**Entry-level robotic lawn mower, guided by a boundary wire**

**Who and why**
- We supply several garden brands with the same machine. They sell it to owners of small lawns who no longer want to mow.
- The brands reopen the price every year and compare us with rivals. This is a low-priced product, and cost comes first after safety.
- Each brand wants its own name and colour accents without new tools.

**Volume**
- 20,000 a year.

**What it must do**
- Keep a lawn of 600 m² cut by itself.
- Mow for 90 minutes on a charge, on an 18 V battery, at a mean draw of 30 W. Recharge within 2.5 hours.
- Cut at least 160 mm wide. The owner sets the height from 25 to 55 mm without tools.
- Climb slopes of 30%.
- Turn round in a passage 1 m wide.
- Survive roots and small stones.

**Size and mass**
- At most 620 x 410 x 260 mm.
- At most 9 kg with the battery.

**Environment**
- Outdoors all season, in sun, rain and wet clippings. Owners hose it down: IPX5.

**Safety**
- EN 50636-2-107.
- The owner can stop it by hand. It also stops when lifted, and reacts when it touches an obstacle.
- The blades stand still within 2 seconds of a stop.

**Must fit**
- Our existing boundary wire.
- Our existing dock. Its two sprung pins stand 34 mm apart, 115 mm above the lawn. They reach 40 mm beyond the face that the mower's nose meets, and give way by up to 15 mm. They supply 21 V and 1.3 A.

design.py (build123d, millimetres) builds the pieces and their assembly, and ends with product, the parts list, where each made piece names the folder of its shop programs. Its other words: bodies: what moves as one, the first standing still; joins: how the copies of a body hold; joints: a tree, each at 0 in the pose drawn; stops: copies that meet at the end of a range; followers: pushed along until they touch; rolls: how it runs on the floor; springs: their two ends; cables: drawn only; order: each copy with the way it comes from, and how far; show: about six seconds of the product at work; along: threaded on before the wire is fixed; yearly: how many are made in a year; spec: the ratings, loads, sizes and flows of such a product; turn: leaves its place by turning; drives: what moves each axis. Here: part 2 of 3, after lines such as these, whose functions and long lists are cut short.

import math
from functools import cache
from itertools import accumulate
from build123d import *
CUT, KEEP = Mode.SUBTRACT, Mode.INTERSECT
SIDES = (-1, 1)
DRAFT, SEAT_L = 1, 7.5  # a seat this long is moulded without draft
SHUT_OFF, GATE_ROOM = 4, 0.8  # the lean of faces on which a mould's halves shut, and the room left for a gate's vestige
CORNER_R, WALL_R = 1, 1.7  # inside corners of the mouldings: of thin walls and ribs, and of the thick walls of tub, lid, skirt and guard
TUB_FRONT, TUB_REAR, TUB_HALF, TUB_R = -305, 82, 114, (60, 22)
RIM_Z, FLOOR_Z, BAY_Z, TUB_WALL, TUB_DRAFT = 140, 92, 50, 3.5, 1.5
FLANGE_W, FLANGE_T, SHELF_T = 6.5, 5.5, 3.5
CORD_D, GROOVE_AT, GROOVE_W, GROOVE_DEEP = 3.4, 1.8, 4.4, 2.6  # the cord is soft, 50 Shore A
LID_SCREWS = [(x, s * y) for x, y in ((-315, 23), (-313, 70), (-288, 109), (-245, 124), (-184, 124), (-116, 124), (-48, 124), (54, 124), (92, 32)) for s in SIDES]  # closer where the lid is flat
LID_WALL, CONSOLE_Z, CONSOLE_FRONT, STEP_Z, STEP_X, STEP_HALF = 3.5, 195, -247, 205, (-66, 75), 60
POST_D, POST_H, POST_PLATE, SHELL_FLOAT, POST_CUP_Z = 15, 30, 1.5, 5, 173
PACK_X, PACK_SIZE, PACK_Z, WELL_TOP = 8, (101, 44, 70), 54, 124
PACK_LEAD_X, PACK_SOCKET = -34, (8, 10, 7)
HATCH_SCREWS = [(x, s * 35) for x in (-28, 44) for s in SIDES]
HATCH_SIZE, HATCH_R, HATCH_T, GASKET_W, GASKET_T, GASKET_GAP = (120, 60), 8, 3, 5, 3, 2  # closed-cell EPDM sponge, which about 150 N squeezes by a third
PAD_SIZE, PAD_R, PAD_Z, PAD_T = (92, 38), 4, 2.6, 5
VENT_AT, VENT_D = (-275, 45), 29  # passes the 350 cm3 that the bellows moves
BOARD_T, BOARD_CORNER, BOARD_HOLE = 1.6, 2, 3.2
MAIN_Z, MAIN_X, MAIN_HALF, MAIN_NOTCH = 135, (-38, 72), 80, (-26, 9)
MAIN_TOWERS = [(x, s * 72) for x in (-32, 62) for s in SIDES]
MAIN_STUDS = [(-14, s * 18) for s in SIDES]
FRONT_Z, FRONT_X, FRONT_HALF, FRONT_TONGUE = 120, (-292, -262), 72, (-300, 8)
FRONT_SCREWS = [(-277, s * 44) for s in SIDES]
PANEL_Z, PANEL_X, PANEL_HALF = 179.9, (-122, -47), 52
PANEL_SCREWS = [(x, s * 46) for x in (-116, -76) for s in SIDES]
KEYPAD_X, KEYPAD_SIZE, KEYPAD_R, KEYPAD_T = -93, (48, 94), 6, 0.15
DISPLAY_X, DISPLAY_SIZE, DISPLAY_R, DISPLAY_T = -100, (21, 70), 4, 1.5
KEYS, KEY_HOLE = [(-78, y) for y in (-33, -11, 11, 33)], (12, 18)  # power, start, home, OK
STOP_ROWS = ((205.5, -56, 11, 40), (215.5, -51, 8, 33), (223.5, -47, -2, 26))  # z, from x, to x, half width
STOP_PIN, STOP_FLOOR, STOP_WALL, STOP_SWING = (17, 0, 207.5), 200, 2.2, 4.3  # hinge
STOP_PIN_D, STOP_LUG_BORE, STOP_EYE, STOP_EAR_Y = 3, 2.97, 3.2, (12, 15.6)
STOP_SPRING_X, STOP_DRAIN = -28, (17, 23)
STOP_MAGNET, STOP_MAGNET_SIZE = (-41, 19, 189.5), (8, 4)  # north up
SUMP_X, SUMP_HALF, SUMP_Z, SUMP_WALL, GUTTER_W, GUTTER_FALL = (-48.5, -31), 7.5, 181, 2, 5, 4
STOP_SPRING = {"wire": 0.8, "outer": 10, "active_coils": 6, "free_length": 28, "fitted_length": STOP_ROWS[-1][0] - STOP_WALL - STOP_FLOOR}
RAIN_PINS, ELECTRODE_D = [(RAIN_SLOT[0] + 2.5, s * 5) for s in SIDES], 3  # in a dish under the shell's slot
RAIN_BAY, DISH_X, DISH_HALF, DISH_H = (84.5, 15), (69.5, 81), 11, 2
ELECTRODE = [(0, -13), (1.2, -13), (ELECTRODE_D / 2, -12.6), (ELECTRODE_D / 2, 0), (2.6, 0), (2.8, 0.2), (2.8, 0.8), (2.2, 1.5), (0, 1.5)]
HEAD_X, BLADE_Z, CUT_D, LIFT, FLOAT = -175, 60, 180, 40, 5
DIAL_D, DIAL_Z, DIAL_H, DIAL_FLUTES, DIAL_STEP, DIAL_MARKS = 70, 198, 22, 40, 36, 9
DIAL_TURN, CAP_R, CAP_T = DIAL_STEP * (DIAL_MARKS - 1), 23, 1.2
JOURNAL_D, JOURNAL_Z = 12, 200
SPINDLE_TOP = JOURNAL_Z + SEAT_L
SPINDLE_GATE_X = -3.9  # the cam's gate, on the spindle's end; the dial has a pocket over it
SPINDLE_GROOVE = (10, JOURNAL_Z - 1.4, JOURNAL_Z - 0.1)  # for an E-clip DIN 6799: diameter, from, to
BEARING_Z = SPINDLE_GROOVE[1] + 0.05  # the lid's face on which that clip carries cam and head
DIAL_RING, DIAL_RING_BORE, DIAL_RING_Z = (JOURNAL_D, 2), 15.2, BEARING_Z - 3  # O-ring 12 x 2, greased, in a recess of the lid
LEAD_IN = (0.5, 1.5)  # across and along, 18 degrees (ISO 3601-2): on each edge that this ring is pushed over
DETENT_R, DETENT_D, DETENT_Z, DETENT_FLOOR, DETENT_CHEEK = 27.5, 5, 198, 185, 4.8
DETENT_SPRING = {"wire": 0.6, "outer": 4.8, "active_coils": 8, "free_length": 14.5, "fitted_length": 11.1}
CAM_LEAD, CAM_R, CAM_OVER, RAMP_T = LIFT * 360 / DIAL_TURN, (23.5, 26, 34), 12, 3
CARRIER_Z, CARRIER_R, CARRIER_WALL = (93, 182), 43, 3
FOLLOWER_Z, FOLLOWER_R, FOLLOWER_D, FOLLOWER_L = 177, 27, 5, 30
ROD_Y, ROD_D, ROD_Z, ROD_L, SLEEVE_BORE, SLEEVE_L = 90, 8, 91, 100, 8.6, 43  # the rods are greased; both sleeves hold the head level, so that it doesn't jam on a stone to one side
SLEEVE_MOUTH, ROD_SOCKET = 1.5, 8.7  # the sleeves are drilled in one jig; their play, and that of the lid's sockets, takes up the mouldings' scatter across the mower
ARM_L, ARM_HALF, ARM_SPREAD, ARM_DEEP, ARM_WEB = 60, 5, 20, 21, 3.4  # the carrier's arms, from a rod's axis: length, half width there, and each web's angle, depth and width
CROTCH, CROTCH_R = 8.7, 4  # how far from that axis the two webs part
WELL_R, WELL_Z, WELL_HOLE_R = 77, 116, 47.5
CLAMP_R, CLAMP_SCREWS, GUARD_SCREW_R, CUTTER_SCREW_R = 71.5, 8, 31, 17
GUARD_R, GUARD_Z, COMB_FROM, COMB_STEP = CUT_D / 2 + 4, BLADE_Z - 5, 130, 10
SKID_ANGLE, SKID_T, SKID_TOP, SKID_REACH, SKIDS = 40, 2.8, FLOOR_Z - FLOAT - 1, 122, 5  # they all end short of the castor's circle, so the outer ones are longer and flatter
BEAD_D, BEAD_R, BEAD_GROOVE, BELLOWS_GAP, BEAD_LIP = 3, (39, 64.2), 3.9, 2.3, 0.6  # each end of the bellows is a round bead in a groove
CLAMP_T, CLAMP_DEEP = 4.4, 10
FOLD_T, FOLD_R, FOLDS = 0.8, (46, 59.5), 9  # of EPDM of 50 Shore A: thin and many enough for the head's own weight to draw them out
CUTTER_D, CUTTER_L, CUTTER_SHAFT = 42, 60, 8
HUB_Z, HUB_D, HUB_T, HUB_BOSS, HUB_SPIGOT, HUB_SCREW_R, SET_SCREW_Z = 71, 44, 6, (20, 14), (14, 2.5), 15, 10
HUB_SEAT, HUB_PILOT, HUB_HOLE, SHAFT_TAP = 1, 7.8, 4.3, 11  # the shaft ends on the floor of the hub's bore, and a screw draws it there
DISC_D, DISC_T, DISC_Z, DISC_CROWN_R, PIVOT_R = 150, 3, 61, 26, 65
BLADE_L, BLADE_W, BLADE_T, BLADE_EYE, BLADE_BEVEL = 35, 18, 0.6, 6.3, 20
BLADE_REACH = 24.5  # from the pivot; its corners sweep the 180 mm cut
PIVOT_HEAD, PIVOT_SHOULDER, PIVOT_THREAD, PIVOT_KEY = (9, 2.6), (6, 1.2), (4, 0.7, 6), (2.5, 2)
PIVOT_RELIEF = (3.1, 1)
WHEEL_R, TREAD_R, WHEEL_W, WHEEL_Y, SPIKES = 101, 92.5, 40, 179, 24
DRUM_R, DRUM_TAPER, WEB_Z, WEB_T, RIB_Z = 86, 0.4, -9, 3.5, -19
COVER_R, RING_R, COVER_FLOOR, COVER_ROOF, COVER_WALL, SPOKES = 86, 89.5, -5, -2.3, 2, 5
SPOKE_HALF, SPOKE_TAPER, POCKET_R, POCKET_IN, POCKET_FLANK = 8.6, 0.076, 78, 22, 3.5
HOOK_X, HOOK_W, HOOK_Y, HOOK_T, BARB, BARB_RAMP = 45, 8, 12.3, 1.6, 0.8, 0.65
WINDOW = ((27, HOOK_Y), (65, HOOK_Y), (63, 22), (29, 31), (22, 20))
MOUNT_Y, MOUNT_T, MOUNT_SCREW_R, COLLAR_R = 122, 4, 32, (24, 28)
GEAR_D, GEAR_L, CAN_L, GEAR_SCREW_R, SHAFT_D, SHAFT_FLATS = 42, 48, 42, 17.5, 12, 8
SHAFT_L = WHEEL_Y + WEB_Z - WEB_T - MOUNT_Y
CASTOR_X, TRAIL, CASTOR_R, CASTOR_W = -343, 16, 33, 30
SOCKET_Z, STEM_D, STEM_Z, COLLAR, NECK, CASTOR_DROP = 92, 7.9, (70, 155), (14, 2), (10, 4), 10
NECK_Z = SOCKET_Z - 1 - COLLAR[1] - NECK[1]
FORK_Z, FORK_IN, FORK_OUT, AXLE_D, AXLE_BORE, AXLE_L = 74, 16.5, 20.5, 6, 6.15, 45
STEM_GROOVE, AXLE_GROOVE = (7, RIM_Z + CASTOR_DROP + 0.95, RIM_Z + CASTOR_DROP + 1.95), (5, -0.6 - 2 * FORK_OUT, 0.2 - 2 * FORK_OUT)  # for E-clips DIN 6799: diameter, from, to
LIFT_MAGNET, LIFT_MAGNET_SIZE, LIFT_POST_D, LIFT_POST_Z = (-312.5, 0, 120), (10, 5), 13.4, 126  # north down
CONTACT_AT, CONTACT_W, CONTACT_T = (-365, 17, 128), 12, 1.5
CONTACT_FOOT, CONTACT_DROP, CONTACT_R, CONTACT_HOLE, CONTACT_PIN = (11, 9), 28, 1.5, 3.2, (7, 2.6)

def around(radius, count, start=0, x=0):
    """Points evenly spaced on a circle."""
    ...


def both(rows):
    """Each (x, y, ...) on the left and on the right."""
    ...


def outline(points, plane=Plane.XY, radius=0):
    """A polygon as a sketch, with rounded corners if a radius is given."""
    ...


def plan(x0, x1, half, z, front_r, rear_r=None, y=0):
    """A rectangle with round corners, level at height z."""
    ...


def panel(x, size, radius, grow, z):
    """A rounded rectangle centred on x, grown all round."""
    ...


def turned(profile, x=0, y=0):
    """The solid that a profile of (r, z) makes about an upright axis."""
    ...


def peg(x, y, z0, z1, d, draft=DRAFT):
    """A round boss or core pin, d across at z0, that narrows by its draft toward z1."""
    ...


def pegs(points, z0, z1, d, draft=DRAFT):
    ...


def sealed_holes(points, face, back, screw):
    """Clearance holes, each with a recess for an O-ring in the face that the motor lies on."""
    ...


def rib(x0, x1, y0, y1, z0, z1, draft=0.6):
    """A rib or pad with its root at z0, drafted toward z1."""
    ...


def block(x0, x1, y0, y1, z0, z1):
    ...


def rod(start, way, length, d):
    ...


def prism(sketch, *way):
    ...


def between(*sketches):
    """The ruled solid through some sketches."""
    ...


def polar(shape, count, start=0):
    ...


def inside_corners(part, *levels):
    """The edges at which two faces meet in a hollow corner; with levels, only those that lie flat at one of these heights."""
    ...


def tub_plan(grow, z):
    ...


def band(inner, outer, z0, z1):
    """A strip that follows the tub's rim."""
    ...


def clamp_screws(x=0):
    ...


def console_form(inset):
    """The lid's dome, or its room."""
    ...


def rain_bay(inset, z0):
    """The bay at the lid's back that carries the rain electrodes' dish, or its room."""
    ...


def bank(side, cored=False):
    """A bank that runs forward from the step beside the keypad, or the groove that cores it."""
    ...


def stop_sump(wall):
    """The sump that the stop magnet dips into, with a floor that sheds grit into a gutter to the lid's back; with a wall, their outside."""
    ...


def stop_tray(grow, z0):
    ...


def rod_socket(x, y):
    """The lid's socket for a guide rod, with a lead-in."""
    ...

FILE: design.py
def make_lid():
    ceiling, detent, rods = CONSOLE_Z - LID_WALL, (HEAD_X + DETENT_R, 0), [(HEAD_X, s * ROD_Y) for s in SIDES]
    dial, pin_x, pin_z = Pos(HEAD_X, 0), STOP_PIN[0], STOP_PIN[2]
    recess_r, recess_z = DIAL_RING_BORE / 2, DIAL_RING_Z - DIAL_RING[1] / 2 - 0.1
    with BuildPart() as lid:
        extrude(tub_plan(FLANGE_W, RIM_Z), amount=LID_WALL)
        add(pegs(LID_SCREWS, RIM_Z, RIM_Z + LID_WALL, 13, 0) + [band(-5.4, -3.8, RIM_Z - 2.5, RIM_Z)])
        add(console_form(0))
        fillet(inside_corners(lid.part, RIM_Z + LID_WALL), WALL_R)
        add([rain_bay(0, RIM_Z + 1), *map(bank, SIDES), block(TUB_REAR + 2, LID_SCREWS[-1][0] + 6.5, LID_SCREWS[-2][1], LID_SCREWS[-1][1], RIM_Z, RIM_Z + LID_WALL)])
        add(console_form(LID_WALL) & block(-300, 100, -120, 120, RIM_Z, 220), mode=CUT)
        add([rain_bay(LID_WALL, RIM_Z - 3), *(bank(s, cored=True) for s in SIDES)], mode=CUT)
        add([between(plan(*DISH_X, DISH_HALF, STEP_Z, 2), plan(DISH_X[0] - 0.5, DISH_X[1] + 0.5, DISH_HALF + 0.5, STEP_Z + DISH_H, 2.5)), block(DISH_X[1] - 1, RAIN_BAY[0], -0.8, 0.8, STEP_Z, STEP_Z + 3)], mode=CUT)
        # stop button: its tray with two drains, the sump of its magnet, hinge lugs and spring seat
        add(stop_tray(2.5, STOP_FLOOR - 2.5))
        fillet(inside_corners(lid.part, STEP_Z - LID_WALL).filter_by_position(Axis.X, -60, 40).filter_by_position(Axis.Y, -45, 45), CORNER_R)
        add([stop_sump(SUMP_WALL)] + [rib(STOP_DRAIN[0] - 2.5, STOP_DRAIN[1] + 2.5, s * 42, s * (STEP_HALF - 3), STEP_Z - 1, STOP_FLOOR - 2.5) for s in SIDES])
        fillet(inside_corners(lid.part, STOP_FLOOR - 2.5, STEP_Z - LID_WALL).filter_by_position(Axis.X, -55, 60).filter_by_position(Axis.Y, 5, 30), CORNER_R)
        add([stop_tray(0, STOP_FLOOR)] + [rib(*STOP_DRAIN, s * 38, s * (STEP_HALF + 2), STEP_Z + 1, STOP_FLOOR, DRAFT) for s in SIDES], mode=CUT)
        fillet(inside_corners(lid.part, STOP_FLOOR), 0.8 * CORNER_R)
        add(stop_sump(0), mode=CUT)
        fillet(inside_corners(lid.part).filter_by_position(Axis.Z, SUMP_Z - GUTTER_FALL, SUMP_Z).sort_by(SortBy.LENGTH)[-2:], CORNER_R)
        add([rib(pin_x - 4.5, pin_x + 4.5, s * 16, s * 20, STOP_FLOOR - 1, pin_z + 3.5) for s in SIDES] + [peg(STOP_SPRING_X, 0, STOP_FLOOR - 1, STOP_FLOOR + 2.5, 8)])
        add([rod((pin_x, -21, pin_z), (0, 1, 0), 42, STOP_LUG_BORE), peg(STOP_SPRING_X, 0, STOP_FLOOR - 3, STOP_FLOOR + 0.5, 4.5)], mode=CUT)
        # height dial: scale ring, journal, and the detent's pocket, whose cheeks are the end stops
        add(turned([(36, CONSOLE_Z - 1), (45.5, CONSOLE_Z - 1), (45, CONSOLE_Z + 0.6), (43, CONSOLE_Z + 1.4), (36, CONSOLE_Z + 1.4)], HEAD_X))
        add([dial * Rot(Z=180 - k * DIAL_STEP) * block(37.5, 42, -0.6, 0.6, CONSOLE_Z + 1, CONSOLE_Z + 2) for k in range(DIAL_MARKS)], mode=CUT)
        add(turned([(0, CARRIER_Z[1] + 0.3), (9, CARRIER_Z[1] + 0.3), (9.3, ceiling + 1), (10, CONSOLE_Z - 1), (9.8, BEARING_Z), (0, BEARING_Z)], HEAD_X))
        add([peg(*detent, ceiling + 1, DETENT_FLOOR - 2, 9.6), peg(*detent, CONSOLE_Z - 1, DETENT_Z + 0.8, 8.2), rib(detent[0] - 2.2, detent[0] + 2.2, -DETENT_CHEEK, DETENT_CHEEK, CONSOLE_Z - 1, DETENT_Z + 0.8)])
        add([turned([(0, 180), (6.7, 180), (6.7, 182.3), (6.28, 183), (6.17, ceiling + 1), (6.17, recess_z), (recess_r, recess_z), (recess_r, BEARING_Z - LEAD_IN[1]), (recess_r + LEAD_IN[0], BEARING_Z), (0, BEARING_Z)], HEAD_X),
             peg(*detent, DETENT_FLOOR, 200, DETENT_D + 0.2, -0.6)], mode=CUT)
        # sockets of the guide rods, the panel board's bosses and the rain electrodes' bosses
        add(pegs(rods, ceiling + 1, CARRIER_Z[1] + FLOAT, 14) + pegs(PANEL_SCREWS, ceiling + 1, PANEL_Z + BOARD_T, 6.8) + pegs(RAIN_PINS, STEP_Z - 1, STEP_Z - 9, 6.6))
        fillet(inside_corners(lid.part, ceiling).filter_by(GeomType.CIRCLE), CORNER_R)
        add([rod_socket(*at) for at in rods] + pegs(PANEL_SCREWS, PANEL_Z, ceiling + 0.6, 2.3, 0) + pegs(RAIN_PINS, STEP_Z, 190, ELECTRODE_D + 0.1, 0), mode=CUT)
        # keypad: its recess, the display's window and the keys' holes
        add(prism(panel(KEYPAD_X, KEYPAD_SIZE, KEYPAD_R, 0.3, CONSOLE_Z - KEYPAD_T), 0, 0, 2), mode=CUT)
        add([prism(panel(DISPLAY_X, DISPLAY_SIZE, DISPLAY_R, k, z), 0, 0, 5) for k, z in ((0.15, CONSOLE_Z - DISPLAY_T), (-1.5, ceiling - 1))], mode=CUT)
        add([Pos(0, y) * prism(panel(x, KEY_HOLE, 4, 0, ceiling - 1), 0, 0, 5) for x, y in KEYS] + pegs(LID_SCREWS, RIM_Z, RIM_Z + 4, 3.9, 0), mode=CUT)
        add([Pos(*VENT_AT) * hole for hole in pegs(around(6.5, 4), RIM_Z, RIM_Z + 4, 7, 0)], mode=CUT)
    return lid.part


def make_lid_seal():
    with BuildPart() as seal:
        path = tub_plan(GROOVE_AT, 0).wire()
        sweep(Plane(path @ 0, z_dir=path % 0) * Face(Wire.make_circle(CORD_D / 2)), path)
    return seal.part


def hatch_plan(grow, z):
    return panel(PACK_X, HATCH_SIZE, HATCH_R, grow, z)


def pad_plan(grow, z):
    return panel(PACK_X, PAD_SIZE, PAD_R, grow, z)


def make_hatch():
    with BuildPart() as hatch:
        extrude(hatch_plan(2.4, 0), amount=-HATCH_T)
        add(pegs(HATCH_SCREWS, 0, -HATCH_T, 14, 0) + pegs(HATCH_SCREWS, 0, GASKET_GAP, 8, 0))  # the pads set the gasket's squeeze
        add([rib(PACK_X - 47, PACK_X + 47, s * 8, s * 10, -1, PAD_Z) for s in SIDES] + [rib(x - 1, x + 1, -20, 20, -1, PAD_Z) for x in (PACK_X - 30, PACK_X, PACK_X + 30)])
        extrude(hatch_plan(2.4, 0) - hatch_plan(0.4, 0), amount=GASKET_GAP - 0.1)  # the gasket's groove, whose outer rim takes a hose's jet, and a rim round the pad
        extrude(hatch_plan(-GASKET_W - 0.4, 0) - hatch_plan(-GASKET_W - 1.8, 0), amount=GASKET_GAP - 0.1)
        add(between(pad_plan(1.9, 0), pad_plan(1.8, PAD_Z + 2.4)) - between(pad_plan(0.1, 0), pad_plan(0.2, PAD_Z + 2.4)))
        add(pegs(HATCH_SCREWS, -5, 5, 4.4, 0), mode=CUT)
    return hatch.part


def make_hatch_gasket():
    with BuildPart() as gasket:
        extrude(hatch_plan(0, 0) - hatch_plan(-GASKET_W, 0), amount=GASKET_T)
    return gasket.part


def make_battery_pad():
    with BuildPart() as pad:
        extrude(pad_plan(0, 0), amount=PAD_T)
    return pad.part


def make_keypad():
    with BuildPart() as keypad:
        with BuildSketch():
            RectangleRounded(*KEYPAD_SIZE, KEYPAD_R)
            with Locations((DISPLAY_X - KEYPAD_X, 0)):
                RectangleRounded(DISPLAY_SIZE[0] + 0.4, DISPLAY_SIZE[1] + 0.4, DISPLAY_R + 0.2, mode=CUT)
        extrude(amount=KEYPAD_T)
    return keypad.part


def make_display_window():
    with BuildPart() as window:
        with BuildSketch():
            RectangleRounded(*DISPLAY_SIZE, DISPLAY_R)
        extrude(amount=DISPLAY_T)
    return window.part


def make_stop_button():
    (z0, front, _, _), (z1, top_front, _, _) = STOP_ROWS[0], STOP_ROWS[-1]
    (pin_x, _, pin_z), (x, y, magnet_z), roof = STOP_PIN, STOP_MAGNET, z1 - STOP_WALL
    face = Plane((front, 0, z0), x_dir=(0, -1, 0), z_dir=(z0 - z1, 0, top_front - front))
    (inside, outside), ear_y, (magnet_d, magnet_h) = STOP_EAR_Y, sum(STOP_EAR_Y) / 2, STOP_MAGNET_SIZE
    ear = [(8.8, z0), (10, z0 - 2), (pin_x + 4, z0 - 2.5), (pin_x + 6, STOP_FLOOR), (pin_x + 8.9, STOP_FLOOR), (pin_x + 9, z0), (pin_x + 2.5, pin_z + 3.5), (8, pin_z + 3.5)]
    with BuildPart() as button:
        add(between(*(plan(x0, x1, half, z, 3) for z, x0, x1, half in STOP_ROWS)))
        fillet(button.edges().group_by(Axis.Z)[-1], 1.5)
        for s in SIDES:  # hinge ears, whose toes stop it on its way up
            cheeks = outline([(s * y, z) for y, z in ((inside, STOP_FLOOR), (outside, STOP_FLOOR), (outside + 0.1, z0), (outside, pin_z + 4), (inside, pin_z + 4), (inside - 0.1, z0))], Plane.YZ)
            add(prism(outline(ear, Plane.XZ), 0, s * 20, 0) & prism(cheeks, 40, 0, 0))
        room = [plan(x0 + 2.7, x1 - 2.5, half - 2.7, z, 2) for z, x0, x1, half in (*STOP_ROWS[:2], (roof, -48, 0, 28))]
        add([between(*room[:2]), between(*room[1:])], mode=CUT)
        add([face * rib(k * 11 - 1.5, k * 11 + 1.5, -2, 23, 1, -0.8, 15) for k in range(-2, 3)], mode=CUT)
        # gussets ahead of the ears, the spring's seat and the magnet's post
        gusset = prism(outline([(-14, roof + 0.5), (-1, roof + 0.5), (7, 215), (9.6, z0), (4, z0)], Plane.XZ.offset(-20)), 0, -40, 0)
        add([gusset & rib(-20, 20, s * (ear_y - 1), s * (ear_y + 1), roof + 1, z0 - 1) for s in SIDES])
        fillet(inside_corners(button.part).filter_by_position(Axis.Z, STOP_ROWS[1][0] + 0.5, roof + 0.1), 0.8 * CORNER_R)
        add([peg(STOP_SPRING_X, 0, roof + 1, roof - 5, 8), peg(x, y, magnet_z, roof + 1, magnet_d + 2.6, -DRAFT)])
        seat, top = magnet_d / 2 + 0.08, magnet_z + magnet_h
        add([peg(STOP_SPRING_X, 0, roof - 5, roof, 4.6), turned([(0, magnet_z), (seat, magnet_z), (seat, top), (seat - 0.3, top), (seat - 0.8, roof), (0, roof)], x, y), rod((pin_x, -20, pin_z), (0, 1, 0), 40, STOP_EYE)], mode=CUT)
    return button.part


def coil(spring):
    with BuildPart() as tube:
        with BuildSketch():
            Circle(spring["outer"] / 2)
            Circle(spring["outer"] / 2 - spring["wire"], mode=CUT)
        extrude(amount=spring["fitted_length"])
    return tube.part


def make_stop_spring():
    return coil(STOP_SPRING)


def make_detent_spring():
    return coil(DETENT_SPRING)


def revolved(profile):
    with BuildPart() as piece:
        revolve(outline(profile, Plane.XZ), Axis.Z)
    return piece.part


def make_rain_electrode():
    return revolved(ELECTRODE)


def make_charging_contact():
    """A foot for the screw, the locating pin and the soldered lead, and a stiff plate behind the port for the dock's sprung pin."""
    back, front = CONTACT_FOOT
    with BuildPart() as contact:
        with BuildSketch(Plane.XZ) as side:
            Polygon((back, 0), (-front, 0), (-front, -CONTACT_DROP), (CONTACT_T - front, -CONTACT_DROP), (CONTACT_T - front, -CONTACT_T), (back, -CONTACT_T), align=None)
            fillet(side.vertices().sort_by_distance((-front, 0, 0))[0], CONTACT_R + CONTACT_T)
            fillet(side.vertices().sort_by_distance((CONTACT_T - front + 0.1, -CONTACT_T - 0.1, 0)).filter_by(lambda v: abs(v.Y + CONTACT_T) < 0.01)[0], CONTACT_R)
        extrude(amount=CONTACT_W / 2, both=True)
        fillet([e for e in contact.edges() if abs(e.length - CONTACT_T) < 0.01 and (e.center().X > back - 0.01 or e.center().Z < 0.01 - CONTACT_DROP)], 1)
        add([peg(0, 0, 1, -2, CONTACT_HOLE, 0), peg(CONTACT_PIN[0], 0, 1, -2, CONTACT_PIN[1], 0)], mode=CUT)
    return contact.part


def board_corners(x, half, notch=None, inset=0):
    """A notch is (x, half width); one that lies ahead of the front edge is a tongue."""
    x0, x1, y = x[0] + inset, x[1] - inset, half - inset
    cut_in = [(u, s * (notch[1] + math.copysign(inset, notch[0] - x[0]))) for u, s in ((x0, 1), (notch[0] + inset, 1), (notch[0] + inset, -1), (x0, -1))] if notch else []
    return [(x0, -y), (x1, -y), (x1, y), (x0, y), *cut_in]


def board(x, half, holes, notch=None):
    with BuildPart() as laminate:
        extrude(outline(board_corners(x, half, notch), radius=BOARD_CORNER), amount=BOARD_T)
        add(pegs(holes, 0, BOARD_T, BOARD_HOLE, 0), mode=CUT)
    return laminate.part


def make_main_board():
    return board(MAIN_X, MAIN_HALF, MAIN_TOWERS + MAIN_STUDS, MAIN_NOTCH)


def make_front_board():
    return board(FRONT_X, FRONT_HALF, FRONT_SCREWS, FRONT_TONGUE)


def make_panel_board():
    return board(PANEL_X, PANEL_HALF, PANEL_SCREWS)


# ---------------------------------------------------------------- cutting head: about its own axis, at the mower's heights

def d_line(d, flat, z):
    """The section of a shaft or bore with one flat, which lies toward +x."""
    ends = [(flat - d / 2, s * math.sqrt(flat * (d - flat)), z) for s in SIDES]
    return Wire([Edge.make_three_point_arc(ends[1], (-d / 2, 0, z), ends[0]), Edge.make_line(*ends)])


def d_shape(d, flat, z0, z1, draft=0.6):
    less = 2 * (z1 - z0) * math.tan(math.radians(draft))
    return Solid.make_loft([d_line(d, flat, z0), d_line(d - less, flat - less, z1)], ruled=True)


def make_dial():
    r, top, roof = DIAL_D / 2, DIAL_Z + DIAL_H, DIAL_Z + DIAL_H - 3.4
    notch_z, half = DETENT_Z - 0.1, math.radians(180 - DIAL_TURN / 2)
    apex = (DETENT_CHEEK - 0.02) / math.sin(half)
    unused_arc = Rot(Z=-math.degrees(half)) * prism(outline([(apex, 0), *((apex + r, s * r * math.tan(half)) for s in SIDES)], Plane.XY.offset(CONSOLE_Z)), 0, 0, 10)
    with BuildPart() as dial:
        revolve(outline([(0, top - 0.5), (24, top - 0.5), (24.5, top), (r - 3, top), (r - 0.7, top - 1.6), (r, DIAL_Z), (r - 3.2, DIAL_Z), (r - 3.8, roof), (0, roof)], Plane.XZ), Axis.Z)
        flute = Solid.make_loft([Wire.make_circle(1.3, Plane((x, 0, z))) for x, z in ((r + 0.3, DIAL_Z - 1), (r - 0.5, top + 1))])
        add(polar(flute, DIAL_FLUTES, 180 / DIAL_FLUTES), mode=CUT)
        add(cap_shape(top - 1.5, 0.2, 2), mode=CUT)
        # hub, and the detent ring, which reaches down as the end stop where it has no notches
        add(peg(0, 0, JOURNAL_Z, roof + 1, 16.4, -0.6))
        add(unused_arc & turned([(DETENT_R - 0.85, CONSOLE_Z + 0.7), (DETENT_R + 0.85, CONSOLE_Z + 0.7), (DETENT_R + 0.9, DETENT_Z + 1.5), (DETENT_R - 0.9, DETENT_Z + 1.5)]))
        add(turned([(DETENT_R - 0.9, DETENT_Z + 1.5), (DETENT_R + 0.9, DETENT_Z + 1.5), (DETENT_R + 1.2, roof + 1), (DETENT_R - 1.2, roof + 1)]))
        fillet(inside_corners(dial.part, roof), CORNER_R)
        add([Rot(Z=k * DIAL_STEP) * rod((DETENT_R - 2, 0, notch_z), (1, 0, 0), 4, DETENT_D + 0.2) for k in range(DIAL_MARKS)], mode=CUT)
        add([d_shape(JOURNAL_D + 0.12, JOURNAL_D - 1.38, JOURNAL_Z, SPINDLE_TOP), peg(0, 0, SPINDLE_TOP, top, 4.4, 0), peg(0, 0, SPINDLE_TOP + 2.5, top, 10.4, -DRAFT)], mode=CUT)
        add(peg(SPINDLE_GATE_X, 0, SPINDLE_TOP, SPINDLE_TOP + GATE_ROOM, 3.8), mode=CUT)
    return dial.part


def cap_outline():
    """The pointer: half a disc, and an arrow toward the nose. Each corner is x, y, radius."""
    half = [(CAP_R, CAP_R, CAP_R), (-3, CAP_R, 0.5), (-3, 12, 0.5), (-7, 11, 0.5), (-7, 8, 0.5)]
    return [*half, (1 - CAP_R, 0, 1), *((x, -y, r) for x, y, r in half[::-1])]


def cap_shape(z, grow, height):
    corners = cap_outline()
    with BuildSketch(Plane.XY.offset(z)) as sketch:
        add(outline([(x, y) for x, y, _ in corners]))
        for x, y, r in corners:
            fillet(sketch.vertices().sort_by_distance((x, y))[0], r - 0.01)
        if grow:
            offset(amount=grow)
    return prism(sketch.sketch, 0, 0, height)


def make_dial_cap():
    with BuildPart() as cap:
        add(cap_shape(0, 0, CAP_T))
    return cap.part


def ramp_z():
    """The ramp's height under the follower, at the highest setting."""
    return FOLLOWER_Z - FOLLOWER_D / 2 * math.hypot(1, CAM_LEAD / (2 * math.pi * FOLLOWER_R))


def along_ramp(section):
    """A section of (r, height above the ramp) swept down the cam's helix, which starts just before the nose."""
    turn, start = DIAL_TURN + 2 * CAM_OVER, ramp_z() + CAM_LEAD * CAM_OVER / 360
    path = Edge.make_helix(CAM_LEAD, CAM_LEAD * turn / 360, CAM_R[1], lefthand=True)
    swept = Solid.sweep(outline(section, Plane.XZ).face(), path, is_frenet=True)
    return Pos(0, 0, start - CAM_LEAD * turn / 360) * Rot(Z=180 - CAM_OVER + turn) * swept


def ramp_end(reach, width, top):
    """What is cut from the low end of the cam's wall, so that the mould can shut along it."""
    return Rot(Z=180 + DIAL_TURN + CAM_OVER) * rib(CAM_R[0] / 3, reach, -4.1, width, ramp_z() - LIFT - 2 * RAMP_T - 2, top, SHUT_OFF)


def lead_in(z, r):
    """What is taken off the upper edge of a shaft that an O-ring is pushed down on to."""
    across, along = LEAD_IN
    return turned([(r - across, z), (r + across, z), (r + across, z - 2 * along)])


def make_height_cam():
    inner, outer, edge = CAM_R
    top = CARRIER_Z[1]
    with BuildPart() as cam:
        add(along_ramp([(inner, -RAMP_T), (edge, -RAMP_T), (edge, 0), (outer, 0), (outer - 0.6, 55), (inner - 0.6, 55)]))
        add([block(-50, 50, -50, 50, top, top + 80), ramp_end(edge + 5, 6, top + 1)], mode=CUT)
        add([peg(0, 0, top - 3, top, 2 * inner + 2, 0), peg(0, 0, JOURNAL_Z - 0.1, top, JOURNAL_D, -0.6), d_shape(JOURNAL_D, JOURNAL_D - 1.5, JOURNAL_Z - 0.1, SPINDLE_TOP)])
        fillet(inside_corners(cam.part, top - 3), CORNER_R)
        fillet([inside_corners(cam.part).sort_by(SortBy.LENGTH)[-1], *inside_corners(cam.part, top)], 0.8 * CORNER_R)  # the roots of ramp and spindle, clear of follower and lid
        add(ring(SPINDLE_GROOVE[0], JOURNAL_D + 2, *SPINDLE_GROOVE[1:]), mode=CUT)
        add([lead_in(SPINDLE_TOP, JOURNAL_D / 2 - 0.08), lead_in(SPINDLE_GROOVE[1], JOURNAL_D / 2 + 0.03)], mode=CUT)
        add([peg(0, 0, top - 3, JOURNAL_Z - 3, 6.6), turned([(0, JOURNAL_Z + 0.5), (2.1, JOURNAL_Z + 0.5), (2.1, SPINDLE_TOP - 6), (2.47, SPINDLE_TOP - 6), (2.47, SPINDLE_TOP), (0, SPINDLE_TOP)])], mode=CUT)
    return cam.part


def cable_notch():
    """It narrows to grip the motor's lead."""
    return rib(CARRIER_R - 6, CARRIER_R + 6, -3.7, 3.7, CARRIER_Z[1], CARRIER_Z[1] - 27, 3)


def sleeve_bore(x, y):
    """The way of a guide rod through the carrier, with a lead-in below."""
    r, foot, top = SLEEVE_BORE / 2, CARRIER_Z[1] - SLEEVE_L, CARRIER_Z[1]
    return turned([(0, foot), (r + 1, foot), (r, foot + SLEEVE_MOUTH), (r, top), (0, top)], x, y)


def carrier_arm(y):
    """A deck on two webs that spread from the sleeve to the cup: it doesn't twist when the guard meets a stone."""
    top, foot, inward = CARRIER_Z[1], CARRIER_Z[1] - ARM_DEEP, -math.copysign(1, y)
    spread, lean = math.tan(math.radians(ARM_SPREAD)), ARM_DEEP * math.tan(math.radians(0.6))

    def section(z, start, inset, radius=0):
        return outline([(s * (ARM_HALF + u * spread - inset), y + inward * u) for s in SIDES for u in (start, ARM_L)[::s]], Plane.XY.offset(z), radius)
    room = between(section(top - CARRIER_WALL, CROTCH, ARM_WEB, CROTCH_R), section(foot, CROTCH - lean, ARM_WEB - lean, CROTCH_R))
    return between(section(top, 0, 0), section(foot, 0, lean)) - room - peg(0, 0, foot, top, 2 * CARRIER_R, 0)

def make_motor_carrier():
    (z0, z1), r, w = CARRIER_Z, CARRIER_R, CARRIER_WALL
    flare, bosses, nose = (z1 - z0) * math.tan(math.radians(DRAFT)), around(GUARD_SCREW_R, 4), -FOLLOWER_R - FOLLOWER_L
    sleeves = both([(0, ROD_Y)])
    with BuildPart() as carrier:
        revolve(outline([(10, z0 + w), (10, z0 + 0.5), (11, z0 + 0.5), (11, z0 - 6.5), (11.4, z0 - 7), (13.5, z0 - 7), (13.7, z0), (r - 1.5, z0), (r, z0 + 1.5), (r + flare, z1), (r + flare - w, z1), (r - w, z0 + w + 1), (r - w - 1, z0 + w)], Plane.XZ), Axis.Z)
        add(pegs(sleeves, z1, z1 - SLEEVE_L, 14.8, 0.6))
        add([carrier_arm(y) for _, y in sleeves])
        fillet(inside_corners(carrier.part).filter_by_position(Axis.Z, z1 - ARM_DEEP - 1, z1), CORNER_R)
        add([rib(nose, -r, -5, 5, z1, FOLLOWER_Z), rod((nose + 0.1, 0, FOLLOWER_Z), (1, 0, 0), -nose - r, 9.8)] + pegs(bosses, z0 + 1, z0 + 12, 7.4))
        fillet(inside_corners(carrier.part, z0 + w), CORNER_R)
        add([sleeve_bore(*at) for at in sleeves] + [rod((nose, 0, FOLLOWER_Z), (1, 0, 0), FOLLOWER_L, FOLLOWER_D - 0.05)], mode=CUT)
        add(pegs(bosses, z0, z0 + 9.5, 2.4, 0) + sealed_holes(around(CUTTER_SCREW_R, 4, 45), z0 + w, z0, 3) + [cable_notch()], mode=CUT)
    return carrier.part


def strand(a, b, thickness):
    """A strip with round ends from one point to another."""
    with BuildSketch() as strip:
        with Locations(((a[0] + b[0]) / 2, (a[1] + b[1]) / 2)):
            SlotCenterToCenter(math.dist(a, b), thickness, rotation=math.degrees(math.atan2(b[1] - a[1], b[0] - a[0])))
    return strip.sketch


def bellows_line():
    """The middle of the bellows' wall, from the carrier up to the tub."""
    z0, z1 = CARRIER_Z[0] - BELLOWS_GAP / 2, WELL_Z - BELLOWS_GAP / 2
    return [(BEAD_R[0], z0), *((FOLD_R[k % 2], z0 + k * (z1 - z0) / FOLDS) for k in range(FOLDS)), (FOLD_R[1], z1), (BEAD_R[1], z1)]


def make_bellows():
    line = bellows_line()
    with BuildPart() as bellows:
        with BuildSketch(Plane.XZ):
            for a, b in zip(line, line[1:]):
                add(strand(a, b, FOLD_T))
            with Locations(line[0], line[-1]):
                Circle(BEAD_D / 2)
        revolve(axis=Axis.Z)
    return bellows.part


def make_bellows_clamp():
    """A ring with the bead's groove on top, and a collar below that stiffens it between its screws."""
    inner, outer, lip = BEAD_R[1] - BEAD_GROOVE / 2, BEAD_R[1] + BEAD_GROOVE / 2, BEAD_LIP - BELLOWS_GAP
    with BuildPart() as clamp:
        revolve(outline([(inner - 1.5, lip), (inner - 0.1, lip), (inner, -BELLOWS_GAP), (outer, -BELLOWS_GAP), (outer + 0.1, 0), (CLAMP_R + 4, 0), (CLAMP_R + 3.9, -CLAMP_T), (CLAMP_R - 4, -CLAMP_T),
                         (inner + 1.6, -CLAMP_T - 1.5), (inner + 1.5, -CLAMP_DEEP), (inner - 1.4, -CLAMP_DEEP)], Plane.XZ), Axis.Z)
        add(pegs(clamp_screws(), 1, -6, 3.2, 0), mode=CUT)
    return clamp.part


def guard_comb():
    """The slots that the grass comes in through."""
    return [Rot(Z=a) * rib(GUARD_R - 6, GUARD_R + 3.8, -4.5, 4.5, GUARD_Z - 1, 68, 4) for a in range(COMB_FROM, 361 - COMB_FROM, COMB_STEP)]


def guard_skids():
    """The fins that run forward from the comb's teeth, each with the wedge that is cut from under it: on that slope a root or stone lifts the head."""
    steepest, skids = math.tan(math.radians(SKID_ANGLE)), []
    for x, y in both(around(GUARD_R + 1.5, 360 // COMB_STEP, COMB_FROM - COMB_STEP / 2)[:SKIDS]):
        heel = -math.sqrt((GUARD_R + 3.5) ** 2 - (abs(y) - SKID_T / 2) ** 2)
        slope = min(steepest, (SKID_TOP - 2 - GUARD_Z) / (SKID_REACH + heel))
        wedge = outline([(heel, GUARD_Z), (heel - GUARD_R, GUARD_Z + GUARD_R * slope), (heel - GUARD_R, GUARD_Z)], Plane.XZ.offset(-y - SKID_T))
        skids.append((rib(-SKID_REACH, x + 16, y - SKID_T / 2, y + SKID_T / 2, GUARD_Z, SKID_TOP), prism(wedge, 0, -2 * SKID_T, 0)))
    return skids


def make_disc_guard():
    z, seat, r = CARRIER_Z[0], CARRIER_Z[0] - BELLOWS_GAP, GUARD_R
    inner, outer, lip = BEAD_R[0] - BEAD_GROOVE / 2, BEAD_R[0] + BEAD_GROOVE / 2, seat + BEAD_LIP
    with BuildPart() as guard:
        revolve(outline([(0, z), (inner - 0.1, z), (inner, seat), (outer, seat), (outer + 0.1, lip), (outer + 1.8, lip), (outer + 2.4, seat), (55, seat), (72, 82), (r - 4, 80), (r + 1.5, 75), (r + 3, GUARD_Z), (0, GUARD_Z)], Plane.XZ), Axis.Z)
        add([fin - wedge for fin, wedge in guard_skids()])
        fillet(inside_corners(guard.part).filter_by_position(Axis.Z, 76, SKID_TOP - 1), CORNER_R)
        add(turned([(0, GUARD_Z), (r, GUARD_Z), (r - 1.4, 73.5), (r - 5.2, 77), (71, 79), (54, seat - 3), (inner - 1, seat - 3), (inner - 2, z - CLAMP_T), (24.1, z - CLAMP_T), (24, z), (0, z)]), mode=CUT)
        fillet([e for e in inside_corners(guard.part) if e.length > 2 * r and e.center().Z < seat], WALL_R)
        add(guard_comb() + pegs(around(GUARD_SCREW_R, 4), z, z - 6, 3.3, 0), mode=CUT)
    return guard.part


def make_disc_hub():
    (boss_d, boss_z), (spigot_d, spigot_l), bore = HUB_BOSS, HUB_SPIGOT, CUTTER_SHAFT / 2
    with BuildPart() as hub:
        revolve(outline([(HUB_HOLE / 2, -spigot_l), (spigot_d / 2 - 0.5, -spigot_l), (spigot_d / 2, 0.5 - spigot_l), (spigot_d / 2, 0), (HUB_D / 2, 0), (HUB_D / 2, HUB_T), (boss_d / 2, HUB_T),
                         (boss_d / 2, boss_z - 0.5), (boss_d / 2 - 0.5, boss_z), (bore + 0.5, boss_z), (bore, boss_z - 0.5),
                         (bore, HUB_SEAT + 0.6), (HUB_PILOT / 2, HUB_SEAT + 0.6), (HUB_PILOT / 2, HUB_SEAT), (HUB_HOLE / 2, HUB_SEAT)], Plane.XZ), Axis.Z)
        add(pegs(around(HUB_SCREW_R, 3, 60), 0, HUB_T, 4, 0) + [rod((0, 0, SET_SCREW_Z), (1, 0, 0), boss_d, 4)], mode=CUT)
    return hub.part


def make_cutting_disc():
    pivots, top = around(PIVOT_R, 3), DISC_Z + DISC_T
    with BuildPart() as disc:
        revolve(outline([(HUB_SPIGOT[0] / 2 + 0.08, HUB_Z), (DISC_CROWN_R, HUB_Z), (46, top), (DISC_D / 2 - 0.2, top), (DISC_D / 2, DISC_Z), (45.5, DISC_Z), (DISC_CROWN_R - 0.5, HUB_Z - DISC_T), (HUB_SPIGOT[0] / 2 + 0.08, HUB_Z - DISC_T)], Plane.XZ), Axis.Z)
        add(pegs(pivots, top - 1, DISC_Z + 9.5, 11) + polar(between(*(outline([(x, -k), (PIVOT_R - 4, -k), (PIVOT_R - 4, k), (x, k)], Plane.XY.offset(z)) for x, k, z in ((45, 1.1, top - 1), (27, 1, HUB_Z - 1.5)))), 3))
        add(pegs(pivots, DISC_Z, DISC_Z + 7.2, 5, 0) + pegs(around(HUB_SCREW_R, 3, 60), HUB_Z, top, 4.4, 0), mode=CUT)
    return disc.part


def blade_outline():
    heel, half = BLADE_REACH - BLADE_L, BLADE_W / 2
    return [(heel, -4.5), (heel + 6, -half), (BLADE_REACH, -half), (BLADE_REACH, half), (heel + 6, half), (heel, 4.5)]


def make_blade():
    half, run = BLADE_W / 2, BLADE_T / math.tan(math.radians(BLADE_BEVEL))
    with BuildPart() as blade:
        extrude(outline(blade_outline(), radius=0.5), amount=BLADE_T)
        add([prism(outline([(s * half, 0), (s * half, 2 * BLADE_T), (s * (half - 2 * run), 2 * BLADE_T)], Plane.YZ.offset(-20)), 60, 0, 0) for s in SIDES] + [peg(0, 0, 0, 1, BLADE_EYE, 0)], mode=CUT)
    return blade.part


def pivot_profile(threaded=True):
    """The blade's screw; its shoulder bears on z = 0."""
    (head_d, head_l), (shoulder_d, shoulder_l), (d, pitch, length) = PIVOT_HEAD, PIVOT_SHOULDER, PIVOT_THREAD
    top, blank = shoulder_l + head_l, (d - 0.65 * pitch) / 2
    neck_d, neck_l = PIVOT_RELIEF
    shank = [(d / 2, -length), (d / 2, -neck_l), (neck_d / 2, -neck_l), (neck_d / 2, 0)] if threaded else [(blank, -length), (blank, 0)]
    return [(0, -length), *shank, (shoulder_d / 2, 0), (shoulder_d / 2, shoulder_l), (head_d / 2 - 0.2, shoulder_l), (head_d / 2, shoulder_l + 0.2), (head_d / 2, top - 1.4), (head_d / 2 - 1.6, top), (0, top)]


def hexagon(across, z0, z1):
    return prism(outline(around(across / math.sqrt(3), 6), Plane.XY.offset(z0)), 0, 0, z1 - z0)


def make_blade_screw():
    top = PIVOT_SHOULDER[1] + PIVOT_HEAD[1]
    with BuildPart() as screw:
        revolve(outline(pivot_profile(), Plane.XZ), Axis.Z)
        add(hexagon(PIVOT_KEY[0], top - PIVOT_KEY[1], top), mode=CUT)
    return screw.part


# ---------------------------------------------------------------- wheels and castor

def make_drive_mount():
    screws = around(MOUNT_SCREW_R, 4, 45)
    with BuildPart() as mount:
        with BuildSketch():
            Circle(COLLAR_R[1] + 1.5)
            RectangleRounded(55, 55, 5)
        extrude(amount=MOUNT_T, taper=DRAFT)
        add([turned([(21.4, 0), (21.5, -4), (23.2, -4), (COLLAR_R[0] - 0.15, -3.2), (COLLAR_R[0] - 0.1, 0)]), peg(0, 0, MOUNT_T, MOUNT_T + 7.5, 27.4)])
        add(turned([(0, 0), (12.6, 0), (12.6, 2.1), (7, 2.1), (7, MOUNT_T), (11, MOUNT_T), (11, MOUNT_T + 7), (11.4, MOUNT_T + 7.5), (0, MOUNT_T + 7.5)]), mode=CUT)  # gearbox pilot, and the bore for a 12 x 22 x 7 seal
        add([turned([(24.7, 0), (27.4, 0), (27.4, 1.5), (24.7, 1.5)])] + pegs(screws, 0, MOUNT_T, 3.9, 0) + sealed_holes(around(GEAR_SCREW_R, 4), 0, MOUNT_T, 4), mode=CUT)
    return mount.part


def hook_slots(z0, z1, past=0.1, hands=SIDES):
    return [b for s in hands for b in polar(block(HOOK_X - HOOK_W / 2 - 0.4, HOOK_X + HOOK_W / 2 + 0.4, s * (HOOK_Y - HOOK_T - 1.2), s * (HOOK_Y + past), z0, z1), SPOKES)]


@cache
def make_wheel():
    back = WEB_Z - WEB_T
    with BuildPart() as wheel:
        revolve(outline([(0, WEB_Z), (DRUM_R, WEB_Z), (DRUM_R - DRUM_TAPER, -WHEEL_W), (DRUM_R - 3.5, -WHEEL_W), (DRUM_R - 3.9, back), (10, back), (9.6, -WHEEL_W), (0, -WHEEL_W)], Plane.XZ), Axis.Z)
        add(polar(rib(9, DRUM_R - 2.5, -1.2, 1.2, back + 1, -34), 2 * SPOKES))
        fillet([e for e in inside_corners(wheel.part) if math.hypot(e.center().X, e.center().Y) > 20], 1.2 * CORNER_R)  # the hub is thick enough as it is
        add([r for s in SIDES for r in polar(rib(HOOK_X - 8, HOOK_X + 8, s * (HOOK_Y + 0.1), s * (HOOK_Y + 2.4), back, RIB_Z, 0.6), SPOKES)])  # the cover's hooks catch under these
        seat, bore, flat = back - SEAT_L, SHAFT_D + 0.12, SHAFT_FLATS / 2 + 0.06
        add([peg(0, 0, seat, z, bore, draft) & rib(-flat, flat, -bore, bore, seat, z, draft) for z, draft in ((back, 0), (-WHEEL_W, -0.6))], mode=CUT)
        add([turned([(0, -WHEEL_W), (6.8, -WHEEL_W), (4, 2.8 - WHEEL_W), (0, 2.8 - WHEEL_W)]), peg(0, 0, back, WEB_Z, 5.4, 0)] + hook_slots(back, WEB_Z), mode=CUT)
    return wheel.part


def make_tyre():
    def spike(z_end, lean):
        rows = [(-WHEEL_W / 2, 0), (z_end + 2 * lean, 0.2), (z_end, 0.5)]
        return between(*(outline([(TREAD_R - 1, -3 + k), (WHEEL_R - 3 * k * (k > 0.3), -1 + k / 2), (WHEEL_R - 3 * k * (k > 0.3), 1 - k / 2), (TREAD_R - 1, 3 - k)], Plane.XY.offset(z)) for z, k in rows))
    step = WEB_Z - GATE_ROOM  # it clears the gate behind the green insert's rim
    drum = DRUM_R - DRUM_TAPER * GATE_ROOM / (WHEEL_W + WEB_Z)
    with BuildPart() as tyre:
        revolve(outline([(RING_R + 0.3, 0), (TREAD_R - 0.4, 0), (TREAD_R, -WHEEL_W / 2), (TREAD_R - 0.4, -WHEEL_W), (DRUM_R - DRUM_TAPER, -WHEEL_W), (drum, step), (RING_R + 0.1, step)], Plane.XZ), Axis.Z)
        add(polar(spike(0, -1), SPIKES, 7) + polar(spike(-WHEEL_W, 1), SPIKES, 7 + 180 / SPIKES))
    return tyre.part


def pocket_outline(grow, z, hand):
    """The dish between two spokes."""
    half, edge, inside, outside = math.pi / SPOKES, SPOKE_HALF - grow, POCKET_IN - grow, POCKET_R + 0.6 * grow
    near = (inside - edge * math.sin(half)) / (math.cos(half) - SPOKE_TAPER * math.sin(half))
    far = math.sqrt(outside ** 2 - (edge - SPOKE_TAPER * outside) ** 2)
    a, b = (Vector(x, hand * (edge - SPOKE_TAPER * x), z) for x in (near, far))
    d, c = (Vector(p.X, -p.Y, z).rotate(Axis.Z, hand * 360 / SPOKES) for p in (a, b))
    return Face(Wire([Edge.make_line(a, b), Edge.make_three_point_arc(b, (outside * math.cos(half), hand * outside * math.sin(half), z), c), Edge.make_line(c, d), Edge.make_line(d, a)]))


def window_outline(grow, z, hand, radius=3):
    return Face(outline([(x, hand * y) for x, y in WINDOW], Plane.XY.offset(z), radius).wire().offset_2d(grow))


def hook_taper(hand, inward, tip):
    """A hook narrows from its root, so that the mould can shut along its flanks."""
    return rib(HOOK_X - HOOK_W / 2, HOOK_X + HOOK_W / 2, hand * (HOOK_Y - inward), hand * (HOOK_Y + 4), COVER_FLOOR - COVER_WALL, tip, SHUT_OFF)


def wheel_cover(hand):
    back, top = COVER_FLOOR - COVER_WALL, 2.5
    hook = [(HOOK_Y - HOOK_T, back), (HOOK_Y - HOOK_T + 0.2, RIB_Z - 3.5), (HOOK_Y - 0.3, RIB_Z - 3.5), (HOOK_Y + BARB, RIB_Z - 1.2), (HOOK_Y + BARB, RIB_Z - BARB_RAMP), (HOOK_Y + 0.13, RIB_Z), (HOOK_Y, back)]
    with BuildPart() as room:
        revolve(outline([(0, back), (COVER_R - 2, back), (COVER_R - 2.3, COVER_ROOF), (POCKET_R - 2, COVER_ROOF), (20, top + COVER_ROOF), (0, top + COVER_ROOF)], Plane.XZ), Axis.Z)
        add(polar(between(pocket_outline(1.9, top - 1.5, hand), pocket_outline(1.9 - POCKET_FLANK, back, hand)), SPOKES), mode=CUT)
    with BuildPart() as dish:
        add(between(pocket_outline(0, top + 0.1, hand), pocket_outline(-POCKET_FLANK, COVER_FLOOR, hand)))
        fillet(dish.edges().group_by(Axis.Z)[0], CORNER_R)
    with BuildPart() as cover:
        revolve(outline([(0, back), (COVER_R, back), (COVER_R - 0.2, 0), (81, 0.7), (80.3, -0.3), (79.3, -0.3), (POCKET_R, 0.2), (20, top), (0, top)], Plane.XZ), Axis.Z)
        add(polar(dish.part, SPOKES), mode=CUT)
        add(room.part, mode=CUT)
        fillet(inside_corners(cover.part, COVER_ROOF), CORNER_R)
        add(polar(between(window_outline(0.05, back, hand), window_outline(0.25, COVER_FLOOR, hand)), SPOKES), mode=CUT)
        add(polar(prism(outline([(hand * y, z) for y, z in hook], Plane.YZ), 2 * HOOK_X, 0, 0) & hook_taper(hand, 5, RIB_Z - 4), SPOKES))
        fillet(inside_corners(cover.part, back).sort_by_distance((0, 0, back)).filter_by(lambda e: e.length > HOOK_W / 2)[:SPOKES], HOOK_T / 2)
    return cover.part


def make_left_wheel_cover():
    return wheel_cover(1)


def make_right_wheel_cover():
    return wheel_cover(-1)


def wheel_insert(hand):
    """The green plate behind the cover: its pads fill the windows, and its rim stands up round the cover."""
    top = COVER_FLOOR - COVER_WALL
    with BuildPart() as hollow:
        add(between(window_outline(-2.3, WEB_Z, hand, 3.8), window_outline(-2.5, COVER_FLOOR - 1.2, hand, 3.8)))
        fillet(hollow.edges().group_by(Axis.Z)[-1], CORNER_R)
    with BuildPart() as insert:
        revolve(outline([(9, WEB_Z), (RING_R, WEB_Z), (RING_R - 0.15, 0.3), (COVER_R + 0.85, 0.3), (COVER_R + 0.75, top), (9, top)], Plane.XZ), Axis.Z)
        fillet(inside_corners(insert.part), 0.7 * CORNER_R)  # as much as the cover's edge leaves
        add(polar(between(window_outline(-0.15, top, hand), window_outline(-0.4, COVER_FLOOR + 0.8, hand)), SPOKES))
        add(polar(hollow.part, SPOKES), mode=CUT)
        add(hook_slots(WEB_Z, 0, BARB + 0.2, [hand]), mode=CUT)
    return insert.part


def make_left_wheel_insert():
    return wheel_insert(1)


def make_right_wheel_insert():
    return wheel_insert(-1)


def make_castor_fork():
    top = NECK_Z
    with BuildPart() as fork:
        extrude(plan(-11, TRAIL + 11, FORK_OUT, FORK_Z - 4, 12, 1), amount=4, taper=DRAFT)
        for s in SIDES:
            rows = ((FORK_Z - 4, 1.5, TRAIL + 10, 0), (CASTOR_R, TRAIL - 7.5, TRAIL + 7.5, 0.35), (CASTOR_R - 7, TRAIL - 3.5, TRAIL + 3.5, 0.42))
            add(between(*(outline([(x0, s * (FORK_IN + k - 0.3)), (x1, s * (FORK_IN + k - 0.3)), (x1, s * (FORK_OUT - k)), (x0, s * (FORK_OUT - k))], Plane.XY.offset(z)) for z, x0, x1, k in rows)))
        add(peg(0, 0, FORK_Z - 1, top, 15.6))
        add([Rot(Z=a) * between(*(outline([(6, -k), (x, -k), (x, k), (6, k)], Plane.XY.offset(z)) for z, x, k in ((FORK_Z - 1, 25, 1.4), (top - 1, 7.5, 1.2)))) for a in (-35, 0, 35)])
        add([peg(0, 0, STEM_Z[0], top, STEM_D - 0.06, 0), rod((TRAIL, -30, CASTOR_R), (0, 1, 0), 60, AXLE_BORE)], mode=CUT)
    return fork.part


def stem_profile(grooved=True):
    (z0, z1), r, seat = STEM_Z, STEM_D / 2, SOCKET_Z - 1
    d, low, high = STEM_GROOVE
    groove = [(r, low), (d / 2, low), (d / 2, high), (r, high)] if grooved else []
    return [(0, z0), (r - 0.6, z0), (r, z0 + 0.6), (r, NECK_Z), (NECK[0] / 2, NECK_Z), (NECK[0] / 2, seat - COLLAR[1]), (COLLAR[0] / 2, seat - COLLAR[1]), (COLLAR[0] / 2, seat), (r, seat), *groove, (r, z1 - 0.6), (r - 0.6, z1), (0, z1)]


def make_castor_stem():
    return revolved(stem_profile())


def make_lift_arm():
    """It rides on the stem's neck without turning, and holds its magnet, potted in a pocket, to the tub's front wall until the castor drops."""
    (z0, z1), x = (NECK_Z + 0.1, NECK_Z + NECK[1] - 0.1), LIFT_MAGNET[0] - CASTOR_X
    with BuildPart() as arm:
        add([peg(0, 0, z0, z1, NECK[0] + 7), rib(0, x, -5, 5, z0, z1 - 0.2, DRAFT), peg(x, 0, LIFT_POST_Z, z0, LIFT_POST_D, -0.6)])
        add(rib(COLLAR[0] / 2 + 4, x - 5.5, -1, 1, z1 - 1, z1 + 3))
        add([peg(0, 0, z0, z1, NECK[0] + 0.25, 0), peg(x, 0, z0, LIFT_MAGNET[2] - 2, LIFT_POST_D - 4, 0.6), peg(x, 0, LIFT_MAGNET[2], LIFT_POST_Z, LIFT_MAGNET_SIZE[0] + 0.2, 0)], mode=CUT)
    return arm.part


def axle_profile(grooved=True):
    r, (d, low, high) = AXLE_D / 2, AXLE_GROOVE
    groove = [(r, low), (d / 2, low), (d / 2, high), (r, high)] if grooved else []
    return [(0, -AXLE_L), (r - 0.5, -AXLE_L), (r, 0.5 - AXLE_L), *groove, (r, 0), (4.8, 0), (5, 0.2), (5, 1.5), (4.5, 2), (0, 2)]


def make_castor_axle():
    return revolved(axle_profile())


def make_castor_wheel():
    r, half, hub = CASTOR_R, CASTOR_W / 2, FORK_IN - 0.4
    with BuildPart() as wheel:
        with BuildSketch(Plane.XZ):
            with BuildLine():
                crown = ThreePointArc((r - 2.4, -half), (r, 0), (r - 2.4, half))
                side = [(r - 4, half), (r - 4.2, 1.3), (6.6, 1.3), (6.2, hub), (AXLE_D / 2 + 0.2, hub), (AXLE_D / 2 + 0.08, SEAT_L)]
                Polyline(crown @ 1, *side, *((x, -z) for x, z in side[::-1]), crown @ 0)
            make_face()
        revolve(axis=Axis.Z)
        add([b for s in SIDES for b in polar(rib(6, r - 3.5, -1, 1, s, s * 12), 6)])
    return wheel.part


# ---------------------------------------------------------------- bought parts

def tapping_screw(d, length):
    head, high = 1.89 * d, 0.83 * d
    with BuildPart() as screw:
        revolve(outline([(0, -length), (0.1 * d, -length), (d / 2, 0.8 * d - length), (d / 2, 0), (head / 2, 0), (head / 2, 0.58 * high), (0.33 * head, high), (0, high)], Plane.XZ), Axis.Z)
        add([Rot(Z=a) * block(-0.45 * d, 0.45 * d, -0.1 * d, 0.1 * d, 0.45 * high, high) for a in (0, 90)], mode=CUT)
    return screw.part


def socket_screw(d, length, head, high, key, button=False):
    """ISO 4762, or ISO 7380 with a button head."""
    crown = [(head / 2, 0.15 * high), (0.45 * head, 0.4 * high), (0.205 * head, high)] if button else [(head / 2, 0.9 * high), (0.45 * head, high)]
    with BuildPart() as screw:
        revolve(outline([(0, -length), (0.39 * d, -length), (d / 2, 0.12 * d - length), (d / 2, 0), (head / 2, 0), *crown, (0, high)], Plane.XZ), Axis.Z)
        add(hexagon(key, 0.45 * high, high), mode=CUT)
    return screw.part


def make_set_screw():
    with BuildPart() as screw:
        revolve(outline([(0, -6), (1.55, -6), (2, -5.5), (2, 0), (0, 0)], Plane.XZ), Axis.Z)
        add(hexagon(2, -2, 0), mode=CUT)
    return screw.part


def ring(bore, outside, z0, z1):
    return revolved([(bore / 2, z0), (outside / 2, z0), (outside / 2, z1), (bore / 2, z1)])


def dowel(d, length):
    return revolved([(0, 0), (0.4 * d, 0), (d / 2, d / 10), (d / 2, length - d / 10), (0.4 * d, length), (0, length)])


def disc(d, z0, z1):
    return revolved([(0, z0), (d / 2, z0), (d / 2, z1), (0, z1)])


def magnet(d, height):
    return disc(d, 0, height)


def e_clip(groove, outside, thickness):
    with BuildPart() as clip:
        with BuildSketch():
            Circle(outside / 2)
            Circle(groove / 2, mode=CUT)
            Polygon((0, -0.42 * groove), (outside, -0.5 * groove), (outside, 0.5 * groove), (0, 0.42 * groove), align=None, mode=CUT)
        extrude(amount=thickness)
    return clip.part


def o_ring(bore, cord):
    with BuildPart() as seal:
        Torus((bore + cord) / 2, cord / 2)
    return seal.part


def make_detent_ball():
    with BuildPart() as ball:
        Sphere(DETENT_D / 2)
    return ball.part


def shaft_seal(d, outside=22, w=7):
    """Type A; its air side lies on z = 0."""
    r, h = d / 2, (outside - d) / 2
    case = [(0.93, 0), (1, 0.1), (1, 0.9), (0.93, 1), (0.76, 1), (0.72, 0.95), (0.72, 0.28)]
    lip = [(0.3, 0.28), (0.25, 0.42), (0.3, 0.56), (0.4, 0.6), (0.4, 0.72), (0.36, 0.88), (0.3, 0.95), (0.23, 0.95), (0, 0.72), (0.205, 0.28), (0.22, 0)]
    return revolved([(r + a * h, b * w) for a, b in case] + [(r + a * w, b * w) for a, b in lip])


def make_gearbox():
    """Its face lies on z = 0; inside are three planetary stages and two ball bearings."""
    r = GEAR_D / 2
    with BuildPart() as gearbox:
        revolve(outline([(0, -GEAR_L), (r, -GEAR_L), (r, -40), (r - 0.4, -39.5), (r - 0.4, -14.5), (r, -14), (r, 0), (12.5, 0), (12.5, 2), (SHAFT_D / 2 + 0.03, 2), (SHAFT_D / 2 + 0.03, -20), (0, -20)], Plane.XZ), Axis.Z)
        add(pegs(around(GEAR_SCREW_R, 4), 0, -8, 4, 0), mode=CUT)
    return gearbox.part


def make_drive_motor():
    r, end = GEAR_D / 2 - 0.2, -GEAR_L - CAN_L
    return revolved([(0, -GEAR_L), (r, -GEAR_L), (r, end + 10), (r - 0.8, end + 9), (r - 0.8, end + 2), (r - 3, end), (0, end)])


def make_drive_shaft():
    with BuildPart() as shaft:
        revolve(outline([(0, -19.9), (SHAFT_D / 2, -19.9), (SHAFT_D / 2, SHAFT_L - 0.8), (SHAFT_D / 2 - 0.8, SHAFT_L), (2.5, SHAFT_L), (2.5, SHAFT_L - 12), (0, SHAFT_L - 12)], Plane.XZ), Axis.Z)
        add([block(s * SHAFT_FLATS / 2, s * 10, -10, 10, WHEEL_Y - WHEEL_W - MOUNT_Y - 1, SHAFT_L) for s in SIDES], mode=CUT)
    return shaft.part


def make_cutting_motor():
    """Its face lies on z = 0; inside are the stator, three Hall sensors and two 608 bearings."""
    r, bore = CUTTER_D / 2, CUTTER_SHAFT / 2 + 0.03
    with BuildPart() as motor:
        revolve(outline([(bore, -2), (9.95, -2), (9.95, 0), (r, 0), (r, 14), (r - 0.5, 14.5), (r - 0.5, CUTTER_L - 12), (r, CUTTER_L - 11.5), (r, CUTTER_L - 1.5), (r - 1.5, CUTTER_L), (0, CUTTER_L),
                         (0, CUTTER_L - 3), (bore, CUTTER_L - 3), (bore, 47), (11.5, 47), (11.5, 15), (bore, 15)], Plane.XZ), Axis.Z)
        add(pegs(around(CUTTER_SCREW_R, 4, 45), 0, 7, 3, 0), mode=CUT)
    return motor.part


def make_cutting_rotor():
    face, r = CARRIER_Z[0] + CARRIER_WALL, CUTTER_SHAFT / 2
    end = HUB_Z + HUB_SEAT - face
    with BuildPart() as rotor:
        revolve(outline([(0, end + SHAFT_TAP), (2, end + SHAFT_TAP), (2, end), (r - 0.5, end), (r, end + 1), (r, 15.1), (11, 15.1), (11, 46.9), (r, 46.9), (r, CUTTER_L - 3.5), (0, CUTTER_L - 3.5)], Plane.XZ), Axis.Z)
        add(block(r - 0.5, 10, -5, 5, end, HUB_Z + HUB_BOSS[1] - face), mode=CUT)
    return rotor.part


def make_battery_pack():
    """Five 18650 cells standing in a row, with their protection board, in a ribbed case with a keyed socket on top."""
    length, width, height = PACK_SIZE
    with BuildPart() as pack:
        extrude(plan(-length / 2, length / 2, width / 2, 0, 4), amount=height)
        chamfer(pack.edges().group_by(Axis.Z)[-1], 1)
        add(prism(panel(PACK_LEAD_X - PACK_X, PACK_SOCKET[:2], 1, 0, height), 0, 0, PACK_SOCKET[2]))
        add([rod((k * 19, s * (width / 2 + 2), 5), (0, 0, 1), height - 10, 7) for k in (-1.5, -0.5, 0.5, 1.5) for s in SIDES], mode=CUT)
    return pack.part


def make_post_rubber():
    """The rubber with the tapped plate that is bonded to its foot."""
    r, top = POST_D / 2, POST_H - POST_PLATE
    return revolved([(2, 0), (r, 0), (r, POST_PLATE), (r - 1.2, 7), (r - 1.5, POST_H / 2), (r - 1.2, POST_H - 7), (r, top), (0, top), (0, 6), (2, 6)])
